Hi. I want us to sell a toy of our own instead of only moulding small gears and housings for other people. A gift-shop chain has asked for a battery drumming robot for children from six up, and for the parents who'll play with it too. It's a chunky, bright space robot with two drums in front of it. You switch it on and put it on a smooth floor or table, and it marches off stamping its feet, swaying and beating both drums. Every ten seconds or so it should break off, turn on the spot and set out another way, without having to bump into anything. They'd take 50,000 a year.

Pace should be at least 0.1 m/s, with about two beats a second from each stick, left and right in turn. It runs on two AA cells (3 V), draws no more than 1.2 W in normal play, and a parent must be able to change the cells without taking it apart. Keep it under 250 g with cells. It has to stand in a carton 125 x 125 mm and 170 mm high inside. Children will grab it, so holding a wheel, a foot or an arm, or twisting the body, mustn't break it or cook the motor. It goes to the test house for EN 71-1, including the 0.34 N m twist, and EN IEC 62115.

I'd like to make it for about $8 without cells. Our toolroom is good at plain two-part moulds. Side slides cost us dearly, so use them only where nothing else works. We have no paint shop and no electronics line, so anything of that sort is bought in. Assembly is by hand, with small presses and simple nests.

**Design reasoning**

The robot has five things to do: roll, stamp, drum, sway and, every ten seconds, turn on the spot. The loads are small. At 250 g it weighs 2.45 N. The hard cases come from the child's hand: a held wheel, a held arm, and 0.34 N m on the body.

**One motor or three**

I could give each wheel its own motor, add a third for the arms and let a bought board do the timing. A size 130 motor weighs 17 g, so two more add 34 g. My mass estimate is 216 g with one motor, so three would reach 250 g, the whole allowance, and the board comes on top. The $8 aim settles it: one motor, no board, and the timing in moulded gears and cams. A swivelling bump-and-go carriage would be simpler still, but it only turns when it hits something.

The motor stands upright in a tower in the middle of the body, shaft down. Laid across, its 25 mm can would be longer than the 24 mm between the tower's walls. A brass pinion drives a crown gear, and spur gears follow. All are module 0.5, and the stages are 8:24, 10:30, 10:30 and 13:26, which is 54:1. At 6,500 rpm that gives 120 rpm on two shafts, one for the arm cams and one for the feet and wheels, so there are two beats a second with no further gearing. The wheels gear up by 26:20 to 156 rpm. On 16 mm tyres that is π x 16 x 156 / 60 = 131 mm/s.

**Turning on the spot**

The right wheel always runs forward. The left wheel's axle carries a double cone that is pressed either into a forward gear or into a reverse gear, which an idler drives backward. A worm on the camshaft turns a 20-tooth wheel at 6 rpm, one turn in ten seconds. The cam under that wheel keeps the cone in the forward gear for about 6 s, and lets a spring push the fork 2 mm over to reverse for about 3 s. With the tyres then 55.4 mm apart, it spins at 131 / 27.7 = 4.7 rad/s, over two turns each time, so the new direction is anybody's guess.

In reverse the spring presses the cone with about 2 N. With friction of 0.25, a mean radius of 2.9 mm and a 15 degree cone, that carries 0.25 x 2 x 2.9 / sin 15° = 5.6 mN m. The turn has to drag the heel roller sideways, 40.7 mm behind the axle, which needs about 0.25 x 1 N x 40.7 / 55.4 x 8 = 1.5 mN m at a wheel. The same cone slips when a child holds the left wheel. It must stay free of grease.

**Feet, arms and waist**

Eccentrics with 1.07 mm throw tip the boots toe-up by 9 degrees, half a turn apart, and the boots fall back by their own weight.

The arms are harder, because the body sways 19 degrees each way on the chassis while the cams stay in the chassis. Each cam lifts a push rod by 3 mm, and a rocker in the body rests on the rod's flat head. The contact point wanders by 4.3 mm each way as the body turns, so the head is 12.4 mm across. The stick rises about 16 degrees, less some 2 because the rocker's finger bends under the arm. A 0.3 N spring and the arm's weight bring it down on the drum.

A crank on the timing shaft, 5.06 mm in radius and 15.5 mm ahead of the waist axis, runs in a slot inside the belly and makes the sway.

**The child's hand**

- Wheel or boot held: the second gear rides on six V-ribs under a 3 N spring. It clicks at about 3 x tan(40° + 14°) x 2.55 = 10.5 mN m. That is 1.2 mN m at the motor before losses, against a stall torque of 3. Running needs an estimated 4 mN m there, and the motor's rated 0.8 mN m gives 7.2 before losses.
- Arm held down: the rocker's finger is a hairpin that gives by the whole 3 mm lift.
- Body twisted: the worm is too shallow to be driven backward with ordinary friction, so the crank clicks round a detent wheel. At either end of the swing the crank is at dead centre and can't click. There the back shell's floor meets a lug on the chassis, about 21 mm from the axis, and takes 0.34 / 0.021 = 16 N. That stops only an outward twist. One back toward the middle puts 0.34 / 0.0147 = 23 N on the crank pin, and the pin, shaft and bearing have to be worked out for it.

**Cells, wiring and shells**

The cells lie across the heel, low down. Stood up behind the 20 mm tower radius they would reach 34.5 mm back before any wall, which fills the backpack and leaves no room for the switch. A snap-in door underneath carries the heel roller. Three soldered leads run between the contacts, the slide switch and the motor, with slack at the waist. With no electronics line, these joints and those of the fuse and capacitor must be bought in ready soldered, which isn't arranged yet. Two of the leads pass a closed 3.4 mm hole in the chassis, too small for a contact, the switch or the motor, so it must first be opened into a slot. A resettable fuse (0.5 A hold, 1 A trip) joins the two cells, so it lies in any short across the poles. Ribs beside the plus contacts keep a reversed cell from touching them.

With no paint shop, each colour is its own ABS moulding, with 1.6 mm walls on the head, body and boots. Of the mouldings, only the crest, chest trim and shoulder rings go out for plating. The visor and eyes are polystyrene.

The chassis splits into left and right halves, so the cross shafts sit in whole bores that pull with the mould. A front and back split would put the shafts in half-bores. I allow slides on the clutch cone, for its groove, and on the battery door, for its pin hole.

Gears are acetal or nylon, paired unlike where I can; the idler runs nylon on nylon at one mesh. Only the motor pinion and the worm are brass. Shafts are 2 mm steel wire, knurled where pieces are pressed on, in greased bores.

**Putting it together**

The left chassis half lies in a nest, and the motor and gears go in from above. Four shafts have overlapping wheels, so they are meshed in a comb and lowered together. The two springs that would lift their shafts go in last, and the right half shuts them in. Push rods, eccentrics, wheels and boots follow.

Then the front shell lies face down and takes the rockers, the finished head and the chassis. The back shell closes on four screws. Arms slide on to flats, each with one screw under a cemented cap. For service, the four back screws open the body.

**Check against the brief**

- Pace: met, 0.13 m/s at the motor's rated speed; it drops as the cells tire.
- Beat: met, two a second from each stick, in turn.
- Sway: met, 19 degrees each way, once in ten seconds.
- Stamp: missed as drawn. A lowered boot's sole stays 4 mm off the floor; the toe must be made to reach it (the heel has no room to), or the buyer be asked whether the movement is enough.
- Turn every ten seconds: met by the gearing; the cone's grip is to be tested. The right wheel keeps driving during the change, so it curves briefly instead of halting.
- Two AA cells, 3 V: met.
- 1.2 W: to be tested. The motor's rated 0.4 A at 3 V is exactly 1.2 W, with no margin.
- Under 250 g: 216 g estimated, to be weighed.
- Carton: met. It is 152 mm tall, and about 109 x 109 mm with the body at the end of its swing.
- Cell change: met, through the door.
- Smooth floor: met, but only there. A lifted boot's heel clears the floor by about 0.5 mm, so carpet will stop it.
- Grabbing, EN 71-1 and EN IEC 62115: to be tested. The door's small ABS latch is what I would cycle first. Each click takes the motor to 1.2 mN m or more, over its rated 0.8, so its heating must be worked out and, if need be, the clutch spring softened.
- 50,000 a year: moulding suits it, but 53 different plastic mouldings are a lot of toolroom work.
- $8: not costed. One motor, no board, no paint and repeated gears and cams serve it. The four-shaft comb and the nests that set cam angles cost labour, in exchange for having no electronics. Whether $8 bears it stays open until parts, tools and labour are costed.

design.py (build123d, millimetres) builds the pieces and their assembly, and ends with product, the parts list, where each made piece names the folder of its shop programs. Part 1 of 3:

FILE: design.py
"""Drumming toy robot. It faces +y; the waist axis is the z axis."""

from bisect import bisect
from functools import cache
from itertools import accumulate
from math import acos, asin, atan2, cos, degrees, hypot, pi, radians, sin, sqrt, tan

from build123d import *


# ---------------------------------------------------------------- sizes
def step(start, distance, angle):
    return start[0] + distance * cos(radians(angle)), start[1] + distance * sin(radians(angle))


def bearing(start, end):
    return degrees(atan2(end[1] - start[1], end[0] - start[0]))


def apex(a, to_a, b, to_b):
    """The point at two distances from a and b, to the right of the way from a to b."""
    span = hypot(b[0] - a[0], b[1] - a[1])
    return step(a, to_a, bearing(a, b) - degrees(acos((to_a**2 + span**2 - to_b**2) / (2 * to_a * span))))


WALL, RIB = 1.6, 1.2
DRAFT, SHELL_DRAFT, SHUT_OFF = 0.6, 1.5, 2.2
CEMENT = 0.05  # room for cement
SCREW_D, SCREW_L, PILOT, SCREW_CLEAR, BOSS_D, SEAT = 2.2, 8, 1.7, 2.4, 4.4, 1.6  # tapping screw 2.2 x 8
PEG_D = 2.4
KEY_FLATS, KEY_PLAY = 4.4, 0.03  # the two flats that key the arms and the right wheel

WAIST_SWING, WAIST_STOP = 19, 19.3
BOOT_LIFT = 9
ARM_STOP = 20  # from the drums, on which both sticks lie; the cams lift them by about 16

# Head. Rows: height, half width at the seam, corner across, corner deep, depth in the middle, corner radius
HEAD_SEAM = 7
HEAD_BACK = [(91.5, 23.5, 19, 24.2, 24.5, 5), (100, 24, 19.5, 23.5, 23.8, 6), (112, 23.6, 20, 21.4, 21.7, 7), (126, 21.8, 19.8, 18.7, 19, 7), (136, 19.4, 18.2, 16.4, 16.7, 6.5), (142, 17.4, 16.6, 14.4, 14.7, 6)]
HEAD_FRONT = [(91.5, 23.5, 22.2, 24.5, 32, 7), (100, 24, 22.6, 24, 30.4, 7), (112, 23.6, 22, 21.5, 26.6, 7), (126, 21.8, 20, 16, 19.5, 6.5), (136, 19.4, 18, 10.8, 13, 5.5), (142, 17.4, 16.4, 7.8, 9, 5)]
HEAD_EDGES = (3.5, 5.5)
HEAD_SCREWS, HEAD_RECESS_D = (15.8, 124.5), 5.2
LABEL_HALF, LABEL_FROM, LABEL_DEPTH = 12, 98.3, 0.4
NECK_HALF, NECK_Y, COLLAR_HALF, COLLAR_Y = 11.5, (-5, 9.5), 14, (-9, 17)
FACE_Y, FACE_FRONT, VISOR_WALL = 25.5, [(33, 70, 0), (19.2, 112.3, 4)], 1.3
BROW_RIBS, BROW_RIB, BROW_X = (116, 119.4, 122.8), (2.2, 0.5), (6.6, 20)  # heights; wide, proud; from, to
VISOR_TAB_HALF, VISOR_TABS = 4.5, [(110, 111.2), (93.7, 94.7)]  # undersides and tops, under the brow and at the chin
EYE_X, EYE_Z, EYE_D, EYE_HIGH, FACE_PLATE = 11, 102.4, 14.8, 5.2, 1.0
EAR_Z, EAR_D, EAR_FACE_D, EAR_X = 107.3, 22.6, 17.6, (20, 23.8, 28)  # flange, root of the cone, face
CREST_PEGS = (120.5, 129)
CREST_FRONT = [(6.3, 116, 1), (5.8, 134.6, 1.5), (2.5, 134.6, 0), (8.2, 150.2, 0.5), (0, 153.6, None)]
CREST_FACE = [(34, 114), (35.4, 117.4), (28.2, 130.7), (23, 135), (12.3, 155)]
FIN_BACK = [(17, 135), (14.9, 146), (10.1, 155)]  # it thickens toward its root, which lies on the head

# Torso, in rows like the head's
TORSO_SEAM = -1.5
TORSO_BACK = [(30, 28.4, 26.2, 24.3, 24.7, 4.5), (42, 29.8, 27.4, 24.5, 24.9, 5), (55, 29, 26.6, 23.5, 23.9, 6), (68, 27.2, 25.4, 21.2, 21.6, 6), (80, 25.6, 24.4, 17.6, 18, 6), (87, 24.4, 23.4, 14.6, 15, 6)]
TORSO_FRONT = [(30, 28.4, 26.4, 27.5, 29.2, 8), (42, 29.8, 27, 29, 31, 8), (55, 29, 26, 29.6, 31.6, 7.5), (68, 27.2, 24.8, 27.4, 29.2, 7), (80, 25.6, 23.6, 22, 24, 7), (87, 24.4, 22.8, 17, 19, 7)]
TORSO_EDGES = (2, 5)
TORSO_FLOOR, TORSO_TOP = TORSO_BACK[0][0], TORSO_BACK[-1][0]
TORSO_SCREWS = [(20.4, 80.4, TORSO_SEAM), (23.3, 40.5, 5)]  # across, height, where the bosses meet
TORSO_RECESS_D = 5.4
SHOULDER, SHOULDER_BOSS_D, SHOULDER_X = (TORSO_SEAM, 71.5), 26.4, 30
SASH = [(-12.5, 45, 1), (21.5, 74.2, 1), (19.5, 85, 1.5), (14.5, 85, 0), (-1.5, 73.6, 0), (-1.2, 83.6, 1), (-18.5, 84, 1), (-22.5, 57, 0), (-22.5, 49.5, 1.5)]
TRIM_THICK, SASH_STUDS, SASH_STUD_D, SASH_SLOPE, SASH_PITCH = 1.3, (1.2, 66.6), 11, 39.5, 15
TRIM_PEGS = [(-12, 80), (7, 71.4)]
CHEST_GROOVE = (73.4, 74.1)

# Backpack and switch
PACK_HALF, PACK_CHAMFER, PACK_Z, PACK_Y, PACK_FRONT = (17, 17.8), 5, (30.8, 34.4, 64, 82.6), (-33.7, -35.3), -17
LOUVRES, LOUVRE_Z, LOUVRE_PITCH = 6, 36.8, 1.35
HUMP_X, HUMP_Z, HUMP_R = 8.3, 78.4, 7.6
PACK_SCREWS, PACK_SEAT_D = (38, 78), 4.6
SWITCH_Z, SWITCH_TRAVEL, SWITCH_BODY, SWITCH_Y = 54.7, 5, (6, 5, 14), -27.2
KNOB = (4.2, 6.6, 2.2)  # wide, high, proud

# Drums
DRUM_FLATS, DRUM_Y, DRUM_Z = 36, 48.4, (30.2, 42.6)
DRUM_TONGUE, TONGUE_THICK = (14, 21.5, 33, 41.4), 2.4  # across, tip, underside, top

# Arms
ARM_X, FOREARM_X = (31.4, 38.8), 33.2
ARM_SIDE = [(-12, -4, 0), (-8.8, -11.3, 3), (24, -23.6, 9), (32, -12, 6), (12.5, -0.6, 0), (12.5, 3, 0)]  # from the shoulder
ARM_HUB_D, ELBOW, FOREARM_DROOP, FOREARM_YAW = 25.6, (25, -14.3), 9, 8
CUFF_D, CUFF_AT, WRIST_D, FIST_AT = 13.4, 12.5, 4.4, 24.5
CAP_D, CAP_X, CAP_AIM, CAP_PEGS = 30, (31.3, 41, 42.6), -62, 7
FIST_D, FIST_L, STICK_D, STICK_TAIL, BALL_D, BALL_AT = 13, 12, 4.4, 20, 12, 18.8
PALM_D, GRIP_L = 7.6, 4.2
RING_D, RING_THICK = 28.6, 1.2

# Boots: side view (y, z, radius) at the inner edge
BOOT_X, SOLE, BOOT_EDGE = (5, 37.6), 4, 8
BOOT_SIDE = [(-30.4, -10, 0), (50, -10, 0), (50, 1, 0), (8.6, 28.3, 26), (-24.2, 28.3, 15)]
TOE_SIDE = [(4, -10, 0), (39.4, -10, 0), (39.4, 8.8, 2.5), (31, 11.45, 3), (4, 28.9, 0)]
TOE_FROM, TOE_STRIP_X = 28.2, 31.4
BOOT_MOUTH = [(23, SOLE), (31, 13.5)]
HUB, HUB_D, HUB_BOSS_D, HUB_X, HUB_WELL_D = (-5, 13), 12.4, 23.6, 39.2, 9
STUDS, STUD_D = [step((17, 15.4), 7.7 * k, -25) for k in (-1, 0, 1)], 4
PIVOT_D, PIVOT_X, PIVOT_PLAY = 4.4, (29.9, 35), 0.2

# Gear train, module 0.5: 8:24, 10:30, 10:30, 13:26 = 54:1, 120 rpm. Shafts run in greased bores of the chassis
MODULE, BACKLASH, MESH_PLAY, FACE = 0.5, 0.1, 0.1, 2.3
Z_MOTOR, Z_CROWN, Z_PINION, Z_WHEEL, Z_LAST, Z_SHAFT, Z_CLUTCH, Z_TIMING = 8, 24, 10, 30, 13, 26, 20, 20
SHAFT_D, RUN_D, PRESS_D = 2, 2.12, 1.97  # pressed pieces sit on knurls, whose crests are 0.1 over the shaft's size
PIN_L, CAMSHAFT_L, SHAFT_CHAMFER = 28, 32, 0.4
WORM_D, WORM_L = 5, 7
TYRE_D, TYRE_X, RIM_D = 16, (25, 29.6), 12.4


def centres(a, b):
    return MODULE * (a + b) / 2 + MESH_PLAY


CROWN_AT = (-9.2, 26.3)
SECOND_AT = step(CROWN_AT, centres(Z_PINION, Z_WHEEL), 36)
THIRD_AT = step(SECOND_AT, centres(Z_PINION, Z_WHEEL), -35)
CAMSHAFT_AT = step(THIRD_AT, centres(Z_LAST, Z_SHAFT), 86)
STEP_AT = step(THIRD_AT, centres(Z_LAST, Z_SHAFT), -48)
AXLE_AT = step(STEP_AT, centres(Z_SHAFT, Z_CLUTCH), -degrees(asin((STEP_AT[1] - TYRE_D / 2) / centres(Z_SHAFT, Z_CLUTCH))))
IDLER_AT = apex(AXLE_AT, centres(Z_CLUTCH, Z_PINION), STEP_AT, centres(Z_SHAFT, Z_PINION))
TIMING_AT = (0, CAMSHAFT_AT[0] + (WORM_D + MODULE * Z_TIMING) / 2 + MESH_PLAY)
CROWN_X, SECOND_X, THIRD_X = (-2, 2.75, 4, 8), (-7.2, -4.2, 4.9), (-10, -6.7)  # hub, disc, pinion, end; end, hub, wheel; end, wheel
LEFT_GEAR_X, RIGHT_GEAR_X, IDLER_X = -9.3, 7.6, (-11.9, -6.9)

# Slip clutch: a spring of 3 N holds the second gear on the ribs of a collar. Running takes 4 mN m there; it clicks at 11, half the motor's stall torque
SLIP_X, SLIP_R = (2.9, 8.4, 10.4), (1.8, 3.3)  # the gear's hub, the collar's flange and its end; the ribs' ends
SLIP_RIBS, SLIP_HIGH, SLIP_FLANK, SLIP_GAP = 6, 0.5, 40, 0.1

# Reversing clutch and timing cam. Each cone is pressed with 2 to 3 N and slips at 5 mN m or more; keep grease off them
CONE_ANGLE, CONE_R, CUP_D, CUP_DEEP, CUP_L, CLUTCH_HUB, SHIFT = 15, 3.3, 8.4, 3.2, 6.2, 3.2, 2
FLOAT, CAM_SPARE = 1.2, 0.6  # how far the forward gear follows the cone, and the cam falls away from the fork: they take up play and tolerance
FORWARD_X, REVERSE_X = RIGHT_GEAR_X + FACE, IDLER_X[0]  # the backs of the two clutch gears
CONE_X = (FORWARD_X + REVERSE_X + SHIFT) / 2
REVERSE_TEETH, KEEPER_X, KEEPER_HALF = (-11.7, -10), (-9.85, -8.7), 2  # a lug of the left half keeps the reverse gear out of the step shaft's gear
SLEEVE_D, SLEEVE_X, SLEEVE_PLAY, AXLE_END = 5.5, (FORWARD_X + FLOAT, 30.4), 0.15, 22.8  # the axle runs through both walls, on the right inside the forward gear's sleeve
GROOVE_D, FORK_THICK, FORK_X = 4, 2, (-4.2, 6)
RAIL_X, RAIL_BORE_X = (-16, 18), 19  # the fork's rail slides in both walls
TIMING_HIGH, TIMING_DWELL, TIMING_Z = 4.2, 90, (26, 29)  # radius, degrees at the low radius (turning on the spot), heights
TIMING_LOW = TIMING_HIGH - SHIFT - CAM_SPARE
TIMING_PHASE = 4 * 360 / Z_TIMING
SADDLE_D, SADDLE_FROM = 2 * TIMING_HIGH + 0.2, (3, TIMING_AT[1] - 0.6, 30.6)  # the greased seat of the timing wheel's barrel; its rib's end, back and underside
CLUTCH_SPRING = dict(wire=0.35, outer=3.2, active_coils=10, free_length=11.5, fitted_length=6)
SLEEVE_SPRING = dict(wire=0.5, outer=6.8, active_coils=5, free_length=15.7, fitted_length=8.7)

# Arm, waist and step drives
CAM_BASE, CAM_LIFT, CAM_RISE, CAM_FALL, CAM_REST = 2.8, 3, 105, 55, 64  # the rods climb the fall too, at 32 degrees, when the toy is pulled backward
ROD_X, ROD_D, ROD_HEAD_D, ROD_TOP = 10.6, 2, 12.4, 63.6
ROCKER_TIP, ROCKER_TAIL, ROCKER_TOP, ROCKER_WIDE = (9, -6.8), 7, 11.4, 5
ROCKER_HUB_D, ROCKER_X, ARM_SHAFT_D = 7.4, (5.7, 13.6, 35.6), 5.9  # the hub's two faces, and the shaft's end
HAIRPIN_L, HAIRPIN_GAP, HAIRPIN_Z = 21.7, 3.3, -1.2  # the rocker's finger gives by the cam's whole lift, at 3.6 N, when the arm is held down
ARM_SPRING = dict(wire=0.25, outer=4, active_coils=8, free_length=14, fitted_length=10)
CRANK_R, CRANK_Z, CRANK_PIN_D = TIMING_AT[1] * sin(radians(WAIST_SWING)), (47.3, 50.3, 53.8), 3
CRANK_EYE, DETENT_R, DETENT_DEEP, PAWL_L = 1.2, 3, 0.4, 7.5  # the crank clicks round at about 28 mN m when the body is twisted by hand
ECCENTRIC_D, ECCENTRIC_X, ROOF_NORMAL = 6.4, (21.15, 23.6), 57

# Chassis
CHASSIS_WALL, HIP_HALF, HIP_Y, DECK, KEEL = 1.2, 21, (-23.3, 21.4), 29, 1
TOWER_HALF, NOSE_Y, TOWER_R, TOWER_Z = 13.2, 26.4, (20, 23.2), (46.7, 67.1)  # radii behind and in front
POST_D, POST_Z = 5, (72, 75.1)
GUIDE_Z, GUIDE_CHEEKS, GUIDE_TABS = (43.7, 45, 55), 42.4, (2.8, 13.6)
GUIDE_BOSS = (CAMSHAFT_AT[1] + FACE / 2 + 0.2, CRANK_Z[0] - 0.05)
MOTOR_Z, MOTOR_D, MOTOR_FLATS, MOTOR_L, MOTOR_SHAFT, TERMINAL_X = 40.7, 20, 15, 25, 9.5, 7  # size 130 motor
CHASSIS_SCREWS = [((-19.6, 25.3), 0), ((22.7, 25.3), -3), ((3.3, 57.5), 0)]  # place, where the left boss ends
BEARING_D, LEAD_IN = 4.6, (0.3, 0.6)  # of the shafts' bores in the left half, and in the right one, which closes over them
WAIST_LUG = (18.5, 7.7, 32.2)  # where its face begins across, its front, its top
LEAD_D, LEAD_HOLE, LEAD_RISER = 1.0, (-6, 21.4), (16.8, -3.6)
CLIP_X, CLIP_Z = 16, 52.7

# Battery bay, for two AA cells (IEC LR6)
CELL_D, CELL_L, CELL_NUB, CELL_Y, CELL_Z = 14.3, 50.3, 1.2, (-14.4, 0.2), 10.7
BAY_R, BAY_HALF, BAY_RIM = 7.7, 27.2, 3.4
GUARD_X, GUARD_Z = 23.8, (4.6, 10, 13.7)  # ribs beside the plus leaves: their face; the foot of their ramp, its end, their top
COVER_X, COVER_Y, COVER_TOP = 31, (-18.4, 4.2), 24.2
STRIP, CONTACT_W, CONTACT_BEND, CONTACT_TOP, RIVET_Z, RIVET_D = 0.3, 4.4, 0.6, 19.6, 15.8, 1.4
RIVET_HOLE = RIVET_D + 0.1
DOOR_Z, DOOR_HALF, LATCH_HALF, LATCH_Y, LATCH_TOP = (2, 3.3), 28.2, 3.2, (-28, -26.8), 10.4
LEDGE_Z, LEDGE_GAP, BARB = 9.4, 0.2, 0.8  # the barb lets go at about 8 N
ROLLER_Y, ROLLER_D, ROLLER_W, ROLLER_PIN, ROLLER_SEAT = -23.6, 5, 3, (1.5, 8), 1.49


# ---------------------------------------------------------------- sketches and bodies
CUT, KEEP = Mode.SUBTRACT, Mode.INTERSECT
AXES = {"x": lambda u, v, w: Vector(w, u, v), "y": lambda u, v, w: Vector(u, w, v), "z": lambda u, v, w: Vector(u, v, w)}


def lean(angle):
    return tan(radians(angle))


def box(u0, u1, v0, v1, r=0):
    """Corners (u, v, radius) of a rectangle."""
    return [(u0, v0, r), (u1, v0, r), (u1, v1, r), (u0, v1, r)]


def both_sides(corners):
    """A symmetric outline from its right half, bottom to top."""
    return corners + [(-u, v, r) for u, v, r in reversed(corners) if u]


def turn(corners, angle, about=(0, 0)):
    return [(*step(step(about, u, angle), v, angle + 90), r) for u, v, r in corners]


def normals(corners):
    """The inward normal of the side that follows each corner."""
    sides = list(zip(corners, corners[1:] + corners[:1]))
    way = 1 if sum(a[0] * b[1] - a[1] * b[0] for a, b in sides) > 0 else -1
    return [Vector(a[1] - b[1], b[0] - a[0]).normalized() * way for a, b in sides], way


def inset(corners, by):
    """The outline moved inward by one distance, or by one for each side."""
    by = by if isinstance(by, list) else [by] * len(corners)
    inward, way = normals(corners)
    moved = []
    for k, (u, v, r) in enumerate(corners):
        m, n, a, b = inward[k - 1], inward[k], by[k - 1], by[k]
        bend = m.X * n.Y - m.Y * n.X
        shift = n * (a + b) / 2 if r is None else Vector(a * n.Y - b * m.Y, b * m.X - a * n.X) / bend
        moved.append((u + shift.X, v + shift.Y, r and max(r - (a + b) / 2 * (1 if bend * way > 0 else -1), 0.25)))
    return moved


def outline(corners, place):
    """A closed wire with rounded corners; a radius of None is as large as its sides allow."""
    points, count = [Vector(u, v) for u, v, _ in corners], len(corners)
    sides = [points[(k + 1) % count] - points[k] for k in range(count)]
    half = [tan(radians(sides[k - 1].get_angle(sides[k])) / 2) for k in range(count)]
    wish = [(r or 0) * h for (_, _, r), h in zip(corners, half)]
    fits = [min(1, 0.98 * sides[k].length / (wish[k] + wish[(k + 1) % count] + 1e-9)) for k in range(count)]
    legs = [wish[k] * min(fits[k - 1], fits[k]) for k in range(count)]
    legs = [0.8 * min(sides[k - 1].length - legs[k - 1], sides[k].length - legs[(k + 1) % count]) if corners[k][2] is None else legs[k] for k in range(count)]
    ways, edges = [s.normalized() for s in sides], []
    at = lambda p: place(p.X, p.Y)
    for k, p in enumerate(points):
        if legs[k]:
            crown = p + (ways[k] - ways[k - 1]).normalized() * legs[k] * (hypot(1, half[k]) - 1) / half[k]
            edges.append(Edge.make_three_point_arc(at(p - ways[k - 1] * legs[k]), at(crown), at(p + ways[k] * legs[k])))
        edges.append(Edge.make_line(at(p + ways[k] * legs[k]), at(points[(k + 1) % count] - ways[k] * legs[(k + 1) % count])))
    return Wire(edges)


def tiers(axis, corners, levels):
    """An outline carried along an axis through (level, inset) pairs."""
    return Solid.make_loft([outline(inset(corners, by), lambda u, v: AXES[axis](u, v, w)) for w, by in levels], ruled=True)


def slab(axis, corners, a, b, draft=0):
    """An outline at level a, extruded to level b, leaning in by draft."""
    if draft:
        return tiers(axis, corners, [(a, 0), (b, abs(b - a) * lean(draft))])
    return Solid.extrude(Face(outline(corners, lambda u, v: AXES[axis](u, v, a))), AXES[axis](0, 0, b - a))


def rod(axis, at, d, a, b, draft=0):
    """A cylinder of diameter d at level a, leaning in by draft toward level b."""
    base, length = Plane(AXES[axis](*at, a), z_dir=AXES[axis](0, 0, b - a)), abs(b - a)
    return Solid.make_cone(d / 2, d / 2 - length * lean(draft), length, base) if draft else Solid.make_cylinder(d / 2, length, base)


def turned(axis, profile, at=(0, 0)):
    """A profile of (radius, level) or (radius, level, corner radius), revolved."""
    section = Face(outline([(*p, 0)[:3] for p in profile], lambda r, w: AXES[axis](at[0] + r, at[1], w)))
    return Solid.revolve(section, 360, Axis(AXES[axis](*at, 0), AXES[axis](0, 0, 1)))


def bore(d, low, top, at=(0, 0)):
    """A bore with a lead-in at both ends. A long one has draft on both sides of a straight middle."""
    r, mid, half = d / 2, (low + top) / 2, (top - low) / 2
    mouth = r + max(half - 3.1, 0) * lean(DRAFT)
    side = [(r, 2.8)] * (half > 3.1) + [(mouth, half - 0.3), (mouth + 0.2, half), (0, half)]
    return turned("z", [(u, mid - w) for u, w in side[::-1]] + [(u, mid + w) for u, w in side], at)


def flats(axis, a, b, play=0.0):
    """All that lies between the two flats of a keyed end, from level a to level b."""
    return slab(axis, inset(box(-9, 9, -KEY_FLATS / 2, KEY_FLATS / 2), -play), a, b, DRAFT)


def keyed_shaft(axis, d, root, key, end):
    """A moulded shaft, d across at its root, with two flats from key on and a pilot for the screw in its end."""
    tip = d / 2 - (end - root) * lean(DRAFT)
    shaft = turned(axis, [(0, root), (d / 2, root), (tip, end - 0.4), (tip - 0.3, end), (0, end)])
    return shaft - [slab(axis, box(-8, 8, -8, 8), key, end) - flats(axis, key, end), rod(axis, (0, 0), PILOT + 0.1, end, end - SCREW_L + 0.4, DRAFT)]


def keyed_socket(axis, d, root, key, mouth, end):
    """The seat of a keyed shaft, with a lead-in, and the hole for its screw."""
    wide = d - 2 * (mouth - root) * lean(DRAFT) + 2 * KEY_PLAY
    seat = rod(axis, (0, 0), wide, mouth, end, DRAFT) & flats(axis, key, end, KEY_PLAY)
    return [seat, rod(axis, (0, 0), wide + 0.2, mouth, mouth + 0.7, 45), rod(axis, (0, 0), SCREW_CLEAR, end, end + RIB)]


def dome(axis, at, d, base, top):
    """A spherical cap, d across at level base."""
    high, way = abs(top - base), 1 if top > base else -1
    r = (d * d / 4 + high * high) / (2 * high)
    return Solid.make_sphere(r, Plane(AXES[axis](*at, top - way * r), z_dir=AXES[axis](0, 0, way)), angle1=degrees(asin(1 - high / r)))


def between(rows, s):
    """The sizes at s, on a smooth curve through the rows that never overshoots them."""
    rates = [[(q - p) / (b[0] - a[0]) for p, q in zip(a, b)] for a, b in zip(rows, rows[1:])]
    slopes = [rates[0], *([2 * p * q / (p + q) if p * q > 0 else 0 for p, q in zip(a, b)] for a, b in zip(rates, rates[1:])), rates[-1]]
    k = min(max(bisect([r[0] for r in rows], s) - 1, 0), len(rows) - 2)
    h = rows[k + 1][0] - rows[k][0]
    t = (s - rows[k][0]) / h
    return [(1 + 2 * t) * (1 - t) ** 2 * a + t * (1 - t) ** 2 * h * p + t * t * (3 - 2 * t) * b + t * t * (t - 1) * h * q for a, b, p, q in zip(rows[k], rows[k + 1], slopes[k], slopes[k + 1])][1:]


def flowing(section, place, first, last, edges, wall, count=26):
    """A smooth body through the outlines section(s), wall inside its skin, its ends rounded by the two radii in edges."""
    first, last = first + wall * bool(edges[0]), last - wall * bool(edges[1])
    radii = [r and max(r - wall, 0.6) for r in edges]

    def moved(s):
        here, ahead = section(s), section(s + 0.01)
        ends = sum(r - sqrt(r * r - (r - gap - r / 25) ** 2) for r, gap in zip(radii, (s - first, last - s)) if gap < r * 24 / 25)
        middles = [Vector(*(sum(ahead[j][i] - here[j][i] for j in (k, (k + 1) % len(here))) / 2 for i in (0, 1))) for k in range(len(here))]
        return inset(here, [ends + wall * hypot(1, m.dot(n) / 0.01) for m, n in zip(middles, normals(here)[0])])

    fine = [first + (last - first) * (1 - cos(pi * k / 120)) / 2 for k in range(121)]
    shapes = [moved(s) for s in fine]
    run = [0, *accumulate(hypot(t - s, max(hypot(p[0] - q[0], p[1] - q[1]) for p, q in zip(a, b))) for s, t, a, b in zip(fine, fine[1:], shapes, shapes[1:]))]
    spots = [(min(bisect(run, length := run[-1] * k / (count - 1)) - 1, 119), length) for k in range(count)]
    levels = [fine[i] + (fine[i + 1] - fine[i]) * (length - run[i]) / (run[i + 1] - run[i]) for i, length in spots]
    return Solid.make_loft([outline(moved(s), lambda u, v: place(u, v, s)) for s in levels])


def half_body(rows, seam, side, edges, wall):
    """The front (side 1) or back (-1) of head or torso. It runs on past the seam, and leans in from it all round."""
    first, last, slope = rows[0][0], rows[-1][0], lean(SHELL_DRAFT)

    def section(z):
        wide, corner, deep, crown, r = between(rows, z)
        past = 8 + wall * 2
        return both_sides([(wide + past * slope, -past, 0), (wide - 0.3 * deep * slope, 0.3 * deep, None), (corner, deep, r), (0, crown, None)])

    return flowing(section, lambda u, v, z: Vector(u, seam + side * v, z + v * slope * (1 - 2 * (z - first) / (last - first))), first, last, edges, wall)


def beyond(axis, level, side):
    """All that lies on one side of a plane."""
    return slab(axis, box(-200, 200, -200, 200), level, level + side * 200)


# ---------------------------------------------------------------- head
@cache
def head_body(side, wall=0.0):
    return half_body(HEAD_FRONT if side > 0 else HEAD_BACK, HEAD_SEAM, side, HEAD_EDGES, wall)


def collar(side, wall=0.0):
    """The hollow collar under the head, and the neck that goes into the torso."""
    start, k = HEAD_SEAM - side * wall, int(side > 0)
    upper = slab("y", inset(box(-COLLAR_HALF, COLLAR_HALF, TORSO_TOP + 0.05, 96, 2), wall), start, COLLAR_Y[k] - side * wall, DRAFT)
    lower = slab("y", box(wall - NECK_HALF, NECK_HALF - wall, TORSO_TOP - 3.3 - wall, 91), start, NECK_Y[k] - side * wall, DRAFT)
    return [upper, lower]


def face_recess(wall=0.0):
    """The step under the brow that the visor fills."""
    return slab("y", inset(both_sides(FACE_FRONT), -wall), FACE_Y - wall, 55, -2 * SHELL_DRAFT)


def tied_boss(at, d, a, b, toward):
    """A screw boss that grows from level a to its root at b, and is tied to the side wall."""
    return [rod("y", at, d, a, b, -DRAFT), slab("y", turn(box(0, 12, -0.28 * d, 0.28 * d), toward, at), a + (b - a) * 0.06, b, -DRAFT)]


def screw_recess(at, d, joint):
    """Recess, clearance hole and the socket for the other shell's boss."""
    return [rod("y", at, d - 0.6, joint - 1 - SEAT, -40, -DRAFT), rod("y", at, SCREW_CLEAR, joint - 4, joint), rod("y", at, BOSS_D + 0.3, joint - 1, joint + 1)]


def pilot(at, joint, depth):
    return rod("y", at, PILOT + 0.1, joint - 1, joint - 1 + depth, DRAFT)


def outward(x):
    return 0 if x > 0 else 180


def head_shell(side, inside):
    seam = beyond("y", HEAD_SEAM, side)
    with BuildPart() as room:
        add(head_body(side, WALL))
        add(collar(side, WALL))
        add(inside, mode=CUT)
    with BuildPart() as shell:
        add(head_body(side))
        add(collar(side))
        add(slab("y", box(-COLLAR_HALF, COLLAR_HALF, TORSO_TOP - 3.3, TORSO_TOP - 2), HEAD_SEAM, NECK_Y[side > 0], DRAFT))  # neck flange
        add(seam, mode=KEEP)
        add(room.part, mode=CUT)
        add([rod("x", (HEAD_SEAM, EAR_Z), EAR_D + 2 * CEMENT, s * 15, s * 30) for s in (1, -1)], mode=CUT)
    return shell.part


HEAD_SCREW_AT = [(s * HEAD_SCREWS[0], HEAD_SCREWS[1]) for s in (1, -1)]


def make_head_back():
    with BuildPart() as part:
        add(head_shell(-1, [b for at in HEAD_SCREW_AT for b in tied_boss(at, HEAD_RECESS_D + 2, HEAD_SEAM, -20, outward(at[0]))]))
        add(slab("y", box(-LABEL_HALF, LABEL_HALF, LABEL_FROM, 150, 0.5), 1, -25) - head_body(-1, LABEL_DEPTH), mode=CUT)  # label flat
        add([c for at in HEAD_SCREW_AT for c in screw_recess(at, HEAD_RECESS_D, HEAD_SEAM)], mode=CUT)
    return part.part


def make_head_front():
    wide, proud = BROW_RIB
    with BuildPart() as part:
        add(head_shell(1, [face_recess(WALL), *(b for at in HEAD_SCREW_AT for b in tied_boss(at, BOSS_D, HEAD_SEAM, 30, outward(at[0])))]))
        add([rod("y", at, BOSS_D, HEAD_SEAM - 1, HEAD_SEAM) for at in HEAD_SCREW_AT])
        add([pilot(at, HEAD_SEAM, 10) for at in HEAD_SCREW_AT], mode=CUT)
        add(face_recess(), mode=CUT)
        add([(slab("y", box(s * BROW_X[0], s * BROW_X[1], z - wide / 2, z + wide / 2, 0.9), 15, 40) & head_body(1, -proud)) - head_body(1, WALL / 2) for z in BROW_RIBS for s in (1, -1)])
        add([rod("y", (0, z), PEG_D + 2 * CEMENT, 15, 40) for z in CREST_PEGS], mode=CUT)
        add([rod("y", (s * EYE_X, EYE_Z), PEG_D + 2 * CEMENT, 20, 30) for s in (1, -1)], mode=CUT)
        add([slab("y", inset(box(-VISOR_TAB_HALF, VISOR_TAB_HALF, *tab), -CEMENT), 22, 30) for tab in VISOR_TABS], mode=CUT)
    return part.part


def make_visor():
    brow, chin = VISOR_TABS
    ribs = [slab("y", box(-VISOR_TAB_HALF, VISOR_TAB_HALF, *rib), FACE_Y, 40, -DRAFT) for rib in (brow, (chin[0] - 2, chin[1]))]
    with BuildPart() as part:
        add(head_body(1))
        add(head_body(1, VISOR_WALL) - ribs, mode=CUT)
        add(face_recess(-CEMENT), mode=KEEP)
        add([slab("y", box(-VISOR_TAB_HALF, VISOR_TAB_HALF, *tab), FACE_Y - WALL, FACE_Y + 0.5) for tab in VISOR_TABS])
    return part.part


def make_face_plate():
    with BuildPart() as part:
        with BuildSketch():
            with GridLocations(2 * EYE_X, 0, 2, 1):
                Circle(EYE_D / 2 + 0.9)
            Rectangle(2 * EYE_X, EYE_D - 1.5)
        extrude(amount=FACE_PLATE)
        with BuildSketch(Plane.XY.offset(FACE_PLATE)):  # bezels
            with GridLocations(2 * EYE_X, 0, 2, 1):
                Circle(EYE_D / 2 + 0.9)
                Circle(EYE_D / 2 + CEMENT, mode=CUT)
                with Locations((0, EYE_D / 2)):  # room for the eye's gate
                    Rectangle(2.4, 3, mode=CUT)
        extrude(amount=0.6)
        with BuildSketch():
            with GridLocations(2 * EYE_X, 0, 2, 1):
                Circle(PEG_D / 2)
        extrude(amount=-2.4)
    return part.part


def make_eye():
    with BuildPart() as part:
        add(rod("z", (0, 0), EYE_D, 0, 0.8))
        add(dome("z", (0, 0), EYE_D, 0.8, EYE_HIGH))
        add(dome("z", (0, 0), EYE_D - 2.4, 0, EYE_HIGH - 1.4), mode=CUT)
    return part.part


def make_ear():
    flange, root, face = (x - EAR_X[0] for x in EAR_X)
    r, top = EAR_D / 2, EAR_FACE_D / 2
    with BuildPart() as part:
        add(turned("z", [(r - 1.4, 0), (r, 0), (r - 0.05, root, 2), (top, face, 0.8), (0, face), (0, face - WALL), (top - 0.9, face - WALL, 0.5), (r - 1.5, root - 0.4, 1)]))
        with BuildSketch():  # flange tabs
            with GridLocations(0, EAR_D + 0.2, 1, 2):
                Rectangle(4, 2)
        extrude(amount=RIB)
        with BuildSketch(Plane.XY.offset(face)):  # ring and grille
            Circle(6.4)
            Circle(5.4, mode=CUT)
            Rectangle(9, 0.6)
            with Locations(*[(1.7 * k, -2.5 + 0.12 * k * k) for k in range(-2, 3)]):
                Rectangle(0.7, 2.2)
        extrude(amount=-0.4, mode=CUT)
    return part.part


def crest_depth(proud):
    """All that lies behind the crest's face, moved forward by proud."""
    return slab("x", [(y + proud, z, 0) for y, z in CREST_FACE] + [(0, CREST_FACE[-1][1], 0), (0, CREST_FACE[0][1], 0)], -30, 30)


def crest_hollow(extra=0.0):
    return slab("y", inset(box(-4.2, 4.2, 117.8, 132.4, 1), -extra), 10, 40, DRAFT) & crest_depth(extra - 2)


def make_crest():
    frame, triangle, studs = box(-5.6, 5.6, 117.6, 130.5, 0.5), [(-4, 129.2, 0.3), (0, 121.9, 0.3), (4, 129.2, 0.3)], [(s * 2.5, 120.3) for s in (1, -1)]
    relief = [triangle, *(box(-2.2 + 0.3 * k, 2.2 - 0.3 * k, 144.4 - 2.5 * k, 145.7 - 2.5 * k) for k in range(3))]
    with BuildPart() as part:
        add(slab("y", both_sides(CREST_FRONT), 8, 40, DRAFT) & crest_depth(0))
        add([slab("y", corners, 8, 40) & crest_depth(0.8) for corners in relief])
        add([rod("y", at, 2.8, 8, 40) & crest_depth(0.8) for at in studs])
        add((slab("y", frame, 8, 40) - slab("y", inset(frame, 0.7), 8, 40)) & crest_depth(0.5))
        add([field - crest_depth(0.3) for field in (slab("y", inset(triangle, 0.7), 8, 40), *(rod("y", at, 1.5, 8, 40) for at in studs))], mode=CUT)
        add(slab("y", both_sides([(1.5, 135.5, 0), (2.8, 150, 0)]), 8, 40) & crest_depth(0.35))
        add([head_body(1, -CEMENT), slab("x", [(0, FIN_BACK[0][1], 0), *((*p, 0) for p in FIN_BACK), (0, FIN_BACK[-1][1], 0)], -30, 30)], mode=CUT)
        add([crest_depth(-6), crest_hollow()], mode=CUT)
        add([rod("y", (0, z), PEG_D, HEAD_SEAM + between(HEAD_FRONT, z)[3] - 3, 40) & crest_depth(-1) for z in CREST_PEGS])
    return part.part


# ---------------------------------------------------------------- torso
@cache
def torso_body(side, wall=0.0):
    return half_body(TORSO_FRONT if side > 0 else TORSO_BACK, TORSO_SEAM, side, TORSO_EDGES, wall)


def shoulder_bosses(wall=0.0):
    plan = both_sides([(SHOULDER_X - wall - abs(y) * lean(1), TORSO_SEAM + y, 0) for y in (-15, 0, 15)])
    return [rod("x", SHOULDER, SHOULDER_BOSS_D - 2 * wall, s * 18, s * 35) & slab("z", plan, 50, 90) for s in (1, -1)]


TORSO_SCREW_AT = [((s * x, z), joint) for x, z, joint in TORSO_SCREWS for s in (1, -1)]
SHAFT_RIB_X = ROCKER_X[1] + 0.2
SPRING_Z, SPRING_SEAT_Y = SHOULDER[1] + ROCKER_TAIL, SHOULDER[0] - RIB - ARM_SPRING["fitted_length"]


def waist_shelf(side):
    """It carries the body on the tower's post."""
    return slab("y", box(0.2 - ROCKER_X[0], ROCKER_X[0] - 0.2, POST_Z[0], POST_Z[0] + WALL), 0, side * 40, -DRAFT)


def shoulder_bores():
    return [rod("x", SHOULDER, ARM_SHAFT_D + 0.2, s * ROCKER_X[1], s * 45, DRAFT) for s in (1, -1)]


def torso_openings(side):
    """For the tower, which the waist turns on, and for the neck."""
    return [rod("z", (0, 0), 2 * TOWER_R[side > 0] + 0.4, TORSO_FLOOR - 20, TORSO_FLOOR + 3),
            slab("y", box(-NECK_HALF - 0.5, NECK_HALF + 0.5, TORSO_TOP - 3, TORSO_TOP + 1.5), TORSO_SEAM - side, NECK_Y[side > 0] + 0.1 * side, SHUT_OFF)]


def torso_shell(side, inside):
    ribs = [slab("y", box(s * SHAFT_RIB_X, s * (SHAFT_RIB_X + RIB), SHOULDER[1] - 2.5, SHOULDER[1] + 4.2), TORSO_SEAM, side * 40, -DRAFT) for s in (1, -1)]
    ribs += [slab("y", box(s * (SHAFT_RIB_X + RIB / 2), s * 35, SHOULDER[1] - 0.5, SHOULDER[1] + 0.5), TORSO_SEAM + side * 3.6, side * 40, -DRAFT) for s in (1, -1)]  # webs, against a pull on the arms
    ribs += [tiers("y", box(s * 4.2, s * 5, POST_Z[0] + 0.5, POST_Z[0] + 4), [(side * 2.5, 0), (side * 30, [0, -0.3, -9, -0.3])]) for s in (1, -1)]  # on the shelf
    with BuildPart() as room:
        add(torso_body(side, WALL))
        add(shoulder_bosses(WALL))
        add([*ribs, waist_shelf(side), *inside], mode=CUT)
    with BuildPart() as shell:
        add(torso_body(side))
        add(shoulder_bosses())
        add(beyond("y", TORSO_SEAM, side), mode=KEEP)
        add(room.part, mode=CUT)
        add(waist_shelf(side) & slab("y", box(-9, 9, 60, 80), -3, 3))
        add(rod("z", (0, 0), POST_D + 0.2, POST_Z[0] - 1, POST_Z[1]), mode=CUT)
        add(torso_openings(side), mode=CUT)
        add(shoulder_bores(), mode=CUT)
        add([slab("x", box(TORSO_SEAM - 2.2, TORSO_SEAM + 2.2, SHOULDER[1] - 3, SHOULDER[1]), s * ROCKER_X[1], s * (SHAFT_RIB_X + 2)) for s in (1, -1)], mode=CUT)  # blunts the ribs under the shafts
    return shell.part


def pack_seat_y(z):
    return TORSO_SEAM - between(TORSO_BACK, z)[3] + WALL + 0.8


def make_torso_back():
    wide, _, high = SWITCH_BODY
    inside = [b for at, _ in TORSO_SCREW_AT for b in tied_boss(at, TORSO_RECESS_D + 1.8, TORSO_SEAM, -30, outward(at[0]))]
    inside += [rod("y", (s * ROD_X, SPRING_Z), 4.6, SPRING_SEAT_Y, -25, -DRAFT) for s in (1, -1)]  # spring seats
    inside += [rod("y", (0, z), 5, pack_seat_y(z), -30) for z in PACK_SCREWS]
    stop_y = turn([(-RIB, ROCKER_TOP, 0)], ARM_STOP, SHOULDER)[0][0]
    for low, end, half in ((SPRING_Z + 2.6, stop_y, 0.7), (SPRING_Z, SPRING_SEAT_Y - 0.2, 0.8)):  # the rockers' stops, tied to the spring seats
        inside += [slab("y", box(s * ROD_X - half, s * ROD_X + half, low, 90), end, -25, -DRAFT) for s in (1, -1)]
    inside += [slab("y", box(s * CLIP_X - RIB / 2, s * CLIP_X + RIB / 2, CLIP_Z + k * 0.55, CLIP_Z + k * 2), -19.6, -30, -DRAFT) for s in (1, -1) for k in (1, -1)]  # forks that grip the leads
    pocket = inset(box(-wide / 2, wide / 2, SWITCH_Z - high / 2, SWITCH_Z + high / 2), -0.1)
    tight = ARM_SPRING["outer"] / 2 - ARM_SPRING["wire"] + 0.04
    peg = [(0, 0), (tight, 0), (tight, 1), (tight - 0.15, 1.6), (tight - 0.5, 4.2), (0, 4.2)]
    with BuildPart() as part:
        add(torso_shell(-1, inside))
        add([rod("y", at, TORSO_RECESS_D + 1.6, TORSO_SEAM, joint, DRAFT) for at, joint in TORSO_SCREW_AT if joint > TORSO_SEAM])
        add([c for at, joint in TORSO_SCREW_AT for c in screw_recess(at, TORSO_RECESS_D - 0.2, joint)], mode=CUT)
        add([turned("y", [(r, SPRING_SEAT_Y + y) for r, y in peg], (s * ROD_X, SPRING_Z)) for s in (1, -1)])  # spring pegs, which grip the end coils
        add(slab("y", inset(pocket, -RIB - 0.1), -20, SWITCH_Y - 2.6, DRAFT) - torso_body(-1, WALL / 2))  # switch pocket
        add([slab("y", pocket, SWITCH_Y, -35), slab("y", inset(pocket, 0.9), -22, -35, -DRAFT)], mode=CUT)
        add([rod("y", (0, z), SCREW_CLEAR, pack_seat_y(z) + 1, -30) for z in PACK_SCREWS], mode=CUT)
        add(rod("y", (0, PACK_SCREWS[1]), PACK_SEAT_D, pack_seat_y(PACK_SCREWS[1]), TORSO_SEAM, -DRAFT), mode=CUT)  # lets the upper screw's head into the sloping wall, down to its seat
    return part.part


def drum_tongues():
    x, tip, low, top = DRUM_TONGUE
    return [slab("z", box(s * x - TONGUE_THICK / 2, s * x + TONGUE_THICK / 2, tip, DRUM_Y - DRUM_FLATS / 2 + 0.8), low, top, DRAFT) for s in (1, -1)]


def tongue_slots():
    x, tip, low, top = DRUM_TONGUE
    return [slab("y", inset(box(s * x - TONGUE_THICK / 2, s * x + TONGUE_THICK / 2, low, top), -0.01), tip, 35, -DRAFT) for s in (1, -1)]


def make_torso_front():
    inside = [b for at, joint in TORSO_SCREW_AT for b in tied_boss(at, BOSS_D, joint - (joint > TORSO_SEAM), 35, outward(at[0]))]
    slot, low = CRANK_PIN_D / 2 + 0.1, CRANK_Z[1] + 0.5
    channel = [(-slot - WALL, low, 0), (-slot, low, 0), (-slot, CRANK_Z[2] + 0.7, 0), (slot, CRANK_Z[2] + 0.7, 0), (slot, low, 0), (slot + WALL, low, 0), (slot + WALL, CRANK_Z[2] + 1.9, 0), (-slot - WALL, CRANK_Z[2] + 1.9, 0)]
    inside.append(tiers("y", channel, [(TIMING_AT[1] - CRANK_R - 1.3, [0, 0.2, 0.2, 0.2, 0, 0, 0, 0]), (35, [-0.3, -0.05, -0.05, -0.05, -0.3, -0.3, -0.3, -0.3])]))  # the waist crank's slot
    x, tip, _, top = DRUM_TONGUE
    inside += [slab("y", inset(box(s * x - TONGUE_THICK / 2, s * x + TONGUE_THICK / 2, TORSO_FLOOR, top), -RIB), tip + 0.3, 35, -DRAFT) for s in (1, -1)]  # the drums' sockets
    with BuildPart() as part:
        add(torso_shell(1, inside))
        add([rod("y", at, BOSS_D, joint - 1, joint) for at, joint in TORSO_SCREW_AT if joint == TORSO_SEAM])
        add([pilot(at, joint, 10) for at, joint in TORSO_SCREW_AT], mode=CUT)
        add([rod("y", at, PEG_D + 2 * CEMENT, belly_y(at) - 4, 40) for at in TRIM_PEGS], mode=CUT)
        add(tongue_slots(), mode=CUT)
        add([slab("y", box(s * 20, s * 32, *CHEST_GROOVE), 12.5, 40) - torso_body(1, 0.3) for s in (1, -1)], mode=CUT)
    return part.part


def belly_y(at):
    """About where the front shell's skin lies at (x, z)."""
    _, corner, deep, crown, _ = between(TORSO_FRONT, at[1])
    return TORSO_SEAM + crown - (crown - deep) * (0.25 + 0.75 * (at[0] / corner) ** 2)


SASH_STUD_AT = [step(SASH_STUDS, SASH_PITCH * k, SASH_SLOPE) for k in (-1, 0, 1)]


def sash_studs(wall=0.0):
    r = SASH_STUD_D / 2 - wall
    return [turned("y", [(0, y - 5), (r + 0.2, y - 5), (r, y + 3.4 - wall, 2.5), (3.1 - wall, y + 4.6 - wall), (2.9 - wall, y + 5.6 - wall, 0.4), (0, y + 5.6 - wall)], at) for at in SASH_STUD_AT for y in [belly_y(at)]]


def make_chest_trim():
    panel = [(-2.2, 82.6, 0.6), (-17.6, 83, 0.6), (-21.2, 58.6, 0), (-2.5, 72.6, 0)]
    frame = inset([*panel[:2], (-20.1, 65.8, 0), (-11.6, 65.8, 0), panel[3]], 0.15)
    dial = [(-6.8, 75, 0.5), (-15.8, 75, 0.5), (-15.6, 68, 4), (-8, 68, 6)]
    raised = [box(-15.5, -5, 78.4, 79.6, 0.5), box(-15, -5.5, 76, 77.2, 0.5), dial, *(box(x - 1.5, x + 1.5, 80.4, 81.2) for x in (-5.8, -10, -14.2))]
    grille = [box(-14.7 - 1.25 * k, -14.1 - 1.25 * k, 64 - 0.95 * k, 65.4) for k in range(5)]
    with BuildPart() as part:
        add(slab("y", SASH, 8, 40, DRAFT) & torso_body(1, -TRIM_THICK))
        add(slab("y", panel, 12, 40) & torso_body(1, -TRIM_THICK - 0.6))  # chest plate
        add((slab("y", frame, 12, 40) - slab("y", inset(frame, 0.7), 12, 40)) & torso_body(1, -TRIM_THICK - 1))
        add([slab("y", corners, 12, 40) & torso_body(1, -TRIM_THICK - 1.2) for corners in raised + grille])
        add(slab("y", turn(box(-3.2, 3.2, -0.35, 0.35), -29, (-11.4, 72.6)), 12, 40) & torso_body(1, -TRIM_THICK - 1.6))  # the dial's needle
        add(sash_studs())
        add([torso_body(1, -CEMENT), *sash_studs(TRIM_THICK)], mode=CUT)
        add([rod("y", at, PEG_D, belly_y(at) - 2.6, belly_y(at) + 3) & torso_body(1, -TRIM_THICK / 2) for at in TRIM_PEGS])
    return part.part


def pack_body(wall=0.0):
    bodies = []
    for half, (low, top), back in zip(PACK_HALF, (PACK_Z[::3], PACK_Z[1:3]), PACK_Y):  # the box, and the belt round it
        levels = [(PACK_FRONT + wall, 0), (back + PACK_CHAMFER + 0.4 * wall, 0.2), (back + wall, [0.3, PACK_CHAMFER - 0.6 * wall, 0.3, PACK_CHAMFER - 0.6 * wall])]
        bodies.append(tiers("y", inset(box(-half, half, low, top), wall), levels))
    r = HUMP_R - 2 * wall
    return bodies + [turned("y", [(0, PACK_FRONT + wall), (r, PACK_FRONT + wall), (r - 0.3, -31.6 + wall, r - 0.6), (0, -31.6 + wall)], (s * HUMP_X, HUMP_Z)) for s in (1, -1)]


def make_backpack():
    upper, lower = PACK_Y
    slot = (KNOB[1] + SWITCH_TRAVEL) / 2 + 0.4
    with BuildPart() as part:
        add(pack_body())
        add(slab("y", box(-11.2, 11.2, 69.2, 78, 4.3), upper + 0.5, upper - 0.6))  # dial panel
        add([dome("y", (s * 7, 73.6), 6.6, upper - 0.6, upper - 2.6) for s in (1, -1)])
        add([slab("x", [(upper, 70, 0), (upper, 77.2, 0), (upper - 2.4, 76.2, 0.5), (upper - 2.4, 71, 0.5)], x - 0.55, x + 0.55) for x in (-2.1, 0, 2.1)])
        add(turned("y", [(0, lower + 0.5), (3.7, lower + 0.5), (3.5, lower - 1.5, 1.3), (0, lower - 1.5)], (-8.4, 42)))  # button
        add([rod("y", step((-8.4, 42), 1.7, a), 1.1, lower - 1, lower - 2) for a in (0, 90, 180, 270)], mode=CUT)
        add(pack_body(WALL), mode=CUT)
        add([rod("y", (0, z), BOSS_D, -17, y + WALL - 0.3, -DRAFT) for z, y in zip(PACK_SCREWS, (lower, upper))])
        add([rod("y", (0, z), PILOT + 0.15, -16, y + WALL, DRAFT) for z, y in zip(PACK_SCREWS, (lower, upper))], mode=CUT)
        add(slab("y", box(-KNOB[0] / 2 - 0.15, KNOB[0] / 2 + 0.15, SWITCH_Z - slot, SWITCH_Z + slot), lower - 1, lower + 3), mode=CUT)
        marks = [box(-11.2, -4.8, 47.8, 60.2), box(-4, -3, 47.4, 60.2), box(-0.4, 0.4, 33.5, 47.5), box(-0.4, 0.4, 61.6, 65), *(box(x - 0.75, x + 0.75, 46.6, 60.4) for x in (4.8, 7.7, 10.6))]
        add([slab("y", corners, lower - 1, lower + 0.5) for corners in marks], mode=CUT)
        side = PACK_HALF[1] - 0.6
        skin = [(0.8, lower + 0.4, 0), (side + 0.4 - PACK_CHAMFER, lower + 0.4, 0), (side, lower + PACK_CHAMFER + 0.1, 0), (side + 0.15, -20, 0), (20, -20, 0), (20, lower - 1, 0), (0.8, lower - 1, 0)]
        add([slab("z", skin, z, z + 0.6) for z in (LOUVRE_Z + LOUVRE_PITCH * k for k in range(LOUVRES))], mode=CUT)  # louvre lines, round the corner to the side
        add([slab("y", box(s * (PACK_HALF[1] - 0.5), s * 20, z, z + 1), -20, -36) for z in (50.5, 59) for s in (1, -1)], mode=CUT)
        add(torso_body(-1, -0.02), mode=CUT)
    return part.part


def make_slider():
    wide, high, proud = KNOB
    top = RIB + WALL + proud
    with BuildPart() as part:
        add(slab("z", box(-wide / 2 - 1.2, wide / 2 + 1.2, -high / 2, high / 2, 0.5), 0, RIB))  # wings behind the slot
        add(tiers("z", box(-wide / 2, wide / 2, -high / 2, high / 2, 0.5), [(0.5, 0), (top - 0.6, 0.06), (top, 0.3)]))
        with BuildSketch(Plane.XY.offset(top)):  # grip
            with GridLocations(0, 1.1, 1, 5):
                Rectangle(wide, 0.4)
        extrude(amount=-0.3, mode=CUT)
        with BuildSketch():
            Rectangle(1.94, 2.94)
        extrude(amount=3, mode=CUT)
    return part.part


def drum_bodies(wall=0.0):
    half, (low, top) = DRUM_FLATS / 2, DRUM_Z
    octagon = lambda x: [(*step((x, DRUM_Y), half / cos(pi / 8), 22.5 + 45 * k), 0.8) for k in range(8)]
    levels = [(low - wall, wall), (top - 0.5 - wall, wall + 0.2), (top - wall, wall + 0.5)]
    return [tiers("z", octagon(s * (half - 0.6)), levels) for s in (1, -1)]


def make_drum_pair():
    x, _, low, top = DRUM_TONGUE
    back = DRUM_Y - DRUM_FLATS / 2
    with BuildPart() as part:
        add(drum_bodies())
        add(drum_tongues())
        add(drum_bodies(RIB), mode=CUT)  # open underneath
        add([tiers("z", box(s * x - 0.4, s * x + 0.4, back + 0.6, back + 2), [(low, 0), (top + 0.3, [0, -0.1, -8, -0.1])]) for s in (1, -1)])  # gussets
    return part.part


# ---------------------------------------------------------------- arms, drawn about the shoulder axis
def forearm_frame(yaw=0, side=1):
    """Origin at the elbow, y along the forearm."""
    return Pos(side * FOREARM_X, *ELBOW) * Rot(-FOREARM_DROOP, 0, 0) * Pos(0, CUFF_AT - 4, 0) * Rot(0, 0, side * yaw) * Pos(0, 4 - CUFF_AT, 0)


CAP_PEG_AT = [step(step((0, 0), 3, CAP_AIM + 180), s * CAP_PEGS, CAP_AIM + 90) for s in (1, -1)]


def arm_room(wall):
    inner, outer = ARM_X
    return [slab("x", inset(ARM_SIDE, wall), inner - 8, outer - wall, DRAFT), rod("x", (0, 0), ARM_HUB_D - 2 * wall, inner - 8, outer - wall, DRAFT)]


def wrist_slot(extra=0.0):
    """Cored from the inner side, for the fist's wrist."""
    r = WRIST_D / 2 + CEMENT + extra
    return forearm_frame(FOREARM_YAW) * slab("y", [(r, -r, r * 0.98), (r, r, r * 0.98), (-12, r + 0.2, 0), (-12, -r - 0.2, 0)], 4 - extra, CUFF_AT + 3)

def make_right_arm():
    inner, outer = ARM_X
    r, panel = CUFF_D / 2, (13.5, -11.4)
    with BuildPart() as part:
        add(tiers("x", ARM_SIDE, [(inner, 0.03), (FOREARM_X, 0), (outer - 0.7, 0.08), (outer, 0.6)]))
        add(rod("x", (0, 0), ARM_HUB_D, inner, outer, DRAFT))
        add(forearm_frame() * turned("y", [(0, -1), (4.9, -1), (5, 5, 5), (5.7, 8.2), (r, 8.5, 0.7), (r, CUFF_AT - 0.3, 1.6), (0, CUFF_AT)]))
        add(tiers("x", turn(box(-7, 12, -5.6, 5.6, 5.4), -28, panel), [(outer - 0.5, 0), (outer + 0.9, 0.5)]))  # oval panel
        add(slab("x", turn(box(-4.5, 9.5, -3, 3, 2.9), -28, panel), outer + 0.4, outer + 2), mode=CUT)
        add([dome("x", step(panel, along, -28), 3.4, outer + 0.4, outer + 1.3) for along in (-1, 6)])
        add(arm_room(WALL), mode=CUT)  # cored from the inner side
        add(wrist_slot(), mode=CUT)
        add(rod("x", (0, 0), 8.4, inner, outer - 1, -DRAFT))
        add(keyed_socket("x", ARM_SHAFT_D, ROCKER_X[1], inner - 0.1, inner, ROCKER_X[2]), mode=CUT)
        add(rod("x", (0, 0), 4.8, ROCKER_X[2] + RIB, outer + 1), mode=CUT)  # for the screw's head, under the cap
        add([rod("x", at, PEG_D + 2 * CEMENT, inner, outer + 1) for at in CAP_PEG_AT], mode=CUT)
    return part.part


def make_left_arm():
    return mirror(make_right_arm(), Plane.YZ)


def make_shoulder_cap():
    """Its open side looks along +x."""
    _, face, disc = (x - CAP_X[0] for x in CAP_X)
    r, inside, chord = CAP_D / 2, ARM_X[1] + CEMENT - CAP_X[0], 3
    with BuildPart() as part:
        add(turned("z", [(r - WALL, 0), (r, 0), (r - 0.2, face, 2.4), (12, face), (11.5, disc, 0.8), (0, disc), (0, inside), (r - WALL - 0.2, inside, 0.4)]))
        add(slab("z", box(chord, 30, -30, 30), 0, 12, -DRAFT), mode=CUT)
        add(tiers("z", box(0, 9.5, -8.5, 8.5, 1.5), [(inside, 0), (face - 0.5, 0.05), (face, 0.5)]))  # tongue
        add(slab("z", box(-5.5, 12, -5.5, 5.5, 5.3), face, disc + 1), mode=CUT)  # arch
        add(slab("z", box(2, 12, -0.6, 0.6), face - 0.5, face + 1), mode=CUT)
        add([rod("z", (-3, s * CAP_PEGS), PEG_D, inside + 0.5, inside - 2.6) for s in (1, -1)])
    return part.part


def make_shoulder_ring():
    r, h, hole = RING_D / 2, RING_THICK / 2, ARM_SHAFT_D / 2 - 0.05
    with BuildPart() as part:
        add(turned("z", [(hole, -h), (r, -h, h - 0.05), (r, h, h - 0.05), (hole, h)]))
    return part.part


def make_right_fist():
    """The stick runs along z, the wrist toward -y; the fingers curl at -x, and the palm is open toward the ball."""
    r, half, wrist, end = FIST_D / 2, FIST_L / 2, WRIST_D / 2, CUFF_AT - FIST_AT - 7
    with BuildPart() as part:
        add(turned("z", [(0, -half), (r - 0.9, -half, 1), (r + 0.2, 0, None), (r - 0.9, half, 1), (0, half)]))
        add(tiers("z", box(-r - 1.3, -r + 2, -4.2, 3.2, 1.6), [(-half + 1, 0.8), (-half + 2, 0.15), (0, 0), (half - 2, 0.15), (half - 1, 0.8)]))
        add(turned("y", [(0, 1.5 - r), (wrist + 0.7, 1.5 - r), (wrist + 0.5, -r - 1.2), (wrist, -r - 1.8), (wrist, end), (0, end)]))
        add([rod("z", (0, 0), PALM_D, half, GRIP_L - half, 1), bore(STICK_D + CEMENT, -half, GRIP_L - half)], mode=CUT)
    return part.part


def make_left_fist():
    return mirror(make_right_fist(), Plane.XY)


def make_stick():
    """The middle of the fist is at x = 0, the ball toward -x."""
    r, tip = STICK_D / 2, -BALL_AT - 2
    with BuildPart() as part:
        add(turned("x", [(0, tip), (r - 0.4, tip), (r, tip + 0.6), (r, STICK_TAIL, r - 0.1), (0, STICK_TAIL)]))
    return part.part


def make_stick_ball():
    with BuildPart() as part:
        Sphere(BALL_D / 2)
        add(rod("z", (0, 0), STICK_D + CEMENT, -2.6, BALL_D, -DRAFT), mode=CUT)
    return part.part


# ---------------------------------------------------------------- boots
def boot_loft(side_view, outer, edge, wall):
    return flowing(lambda x: inset(side_view, (x - BOOT_X[0]) * lean(SHELL_DRAFT)), lambda u, v, x: Vector(x, u, v), BOOT_X[0] - 2 - wall, outer, (0, edge), wall)


@cache
def boot_body(wall=0.0):
    return boot_loft(BOOT_SIDE, BOOT_X[1], BOOT_EDGE, wall)


@cache
def toe_body(wall=0.0):
    return boot_loft(TOE_SIDE, BOOT_X[1] - WALL - CEMENT, BOOT_EDGE - WALL, wall)


def above_sole(front):
    # The sole's edge rises outward, so that the mould can shut on it
    return slab("x", [(-40, SOLE, 0), *((*p, 0) for p in front), (-40, 40, 0)], BOOT_X[0], 45, SHUT_OFF)


def along_roof(point):
    return sum(p * q for p, q in zip(point, step((0, 0), 1, ROOF_NORMAL)))


STEP_FROM_HUB = (STEP_AT[0] - HUB[0], STEP_AT[1] - HUB[1])
THROW = (along_roof(STEP_FROM_HUB) - hypot(*STEP_FROM_HUB) * cos(radians(ROOF_NORMAL + BOOT_LIFT - bearing(HUB, STEP_AT)))) / 2


def boot_openings():
    """For the hip at the heel, and for hip and nose above."""
    clear, nose = HIP_HALF + 0.6, TOWER_HALF + 0.8
    return [slab("y", [(0, 15, 0), (clear, 15.9, 6.5), (clear, 50, 0), (0, 50, 0)], -50, -12),
            slab("z", [(0, -12, 0), (clear, -12, 0), (clear, HIP_Y[1] + 2, 1), (nose, HIP_Y[1] + 2.4, 0), (nose, 50, 0), (0, 50, 0)], -10, 50)]


def make_right_boot():
    (y0, z0), (y1, z1) = BOOT_MOUTH
    r = HUB_BOSS_D / 2
    tread = step(STEP_AT, ECCENTRIC_D / 2 - THROW, ROOF_NORMAL)
    with BuildPart() as room:
        add(boot_body(WALL))
        add(tiers("x", turn(box(0, 3, -3, 3), ROOF_NORMAL, tread), [(x, (ECCENTRIC_X[1] - x) * lean(DRAFT)) for x in (15, 34)]), mode=CUT)  # tread for the eccentric
        add([rod("x", HUB, HUB_WELL_D + 2.6, PIVOT_X[1] - WALL, 40), rod("x", HUB, PIVOT_D + 2.8, PIVOT_X[0] + PIVOT_PLAY, 40, -DRAFT)], mode=CUT)
    with BuildPart() as part:
        add(boot_body())
        add(turned("x", [(0, 33), (r, 33), (r, BOOT_X[1] + 0.2), (r - 1.2, HUB_X, 1), (0, HUB_X)], HUB))
        add(room.part, mode=CUT)
        add(above_sole([(y0, z0), (y1, z1), (y1, 40)]), mode=KEEP)
        add(boot_openings(), mode=CUT)
        add([rod("x", HUB, PIVOT_D + 0.2, PIVOT_X[0], 40, DRAFT), rod("x", HUB, 7, PIVOT_X[1] - PIVOT_PLAY, 41), rod("x", HUB, HUB_WELL_D, HUB_X - 3.4, 41), rod("x", HUB, HUB_D + 1, HUB_X - 0.6, 41)], mode=CUT)
        add([rod("x", at, STUD_D + 2 * CEMENT, 30, 41) for at in STUDS], mode=CUT)
    return part.part


def make_left_boot():
    return mirror(make_right_boot(), Plane.YZ)


def toe_reach():
    """What the toe cap covers. Outward its sole rises like the boot's, and its back edge runs further in under the boot."""
    by = 40 * lean(SHUT_OFF)
    return tiers("x", box(TOE_FROM, 45, SOLE, 30), [(BOOT_X[0], 0), (BOOT_X[0] + 40, [by, 0, 0, -by])])


def make_right_toe():
    """The toe cap, with the strip that carries the studs inside the boot."""
    strip = [(6.8, 14, 2), (19.5, SOLE + 1.05, 0), (30, SOLE + 1.05, 0), (30, 30, 0), (17, 30, 0), (6.8, 19.5, 2)]
    with BuildPart() as part:
        add(toe_body())
        add(toe_body(RIB), mode=CUT)
        add(toe_reach() + slab("x", strip, TOE_STRIP_X, 45, SHUT_OFF), mode=KEEP)
        add([rod("x", at, STUD_D, 33, BOOT_X[1] + 0.3) - toe_body(RIB / 2) for at in STUDS])
        add([dome("x", at, STUD_D, BOOT_X[1] + 0.3, BOOT_X[1] + 2) for at in STUDS])
    return part.part
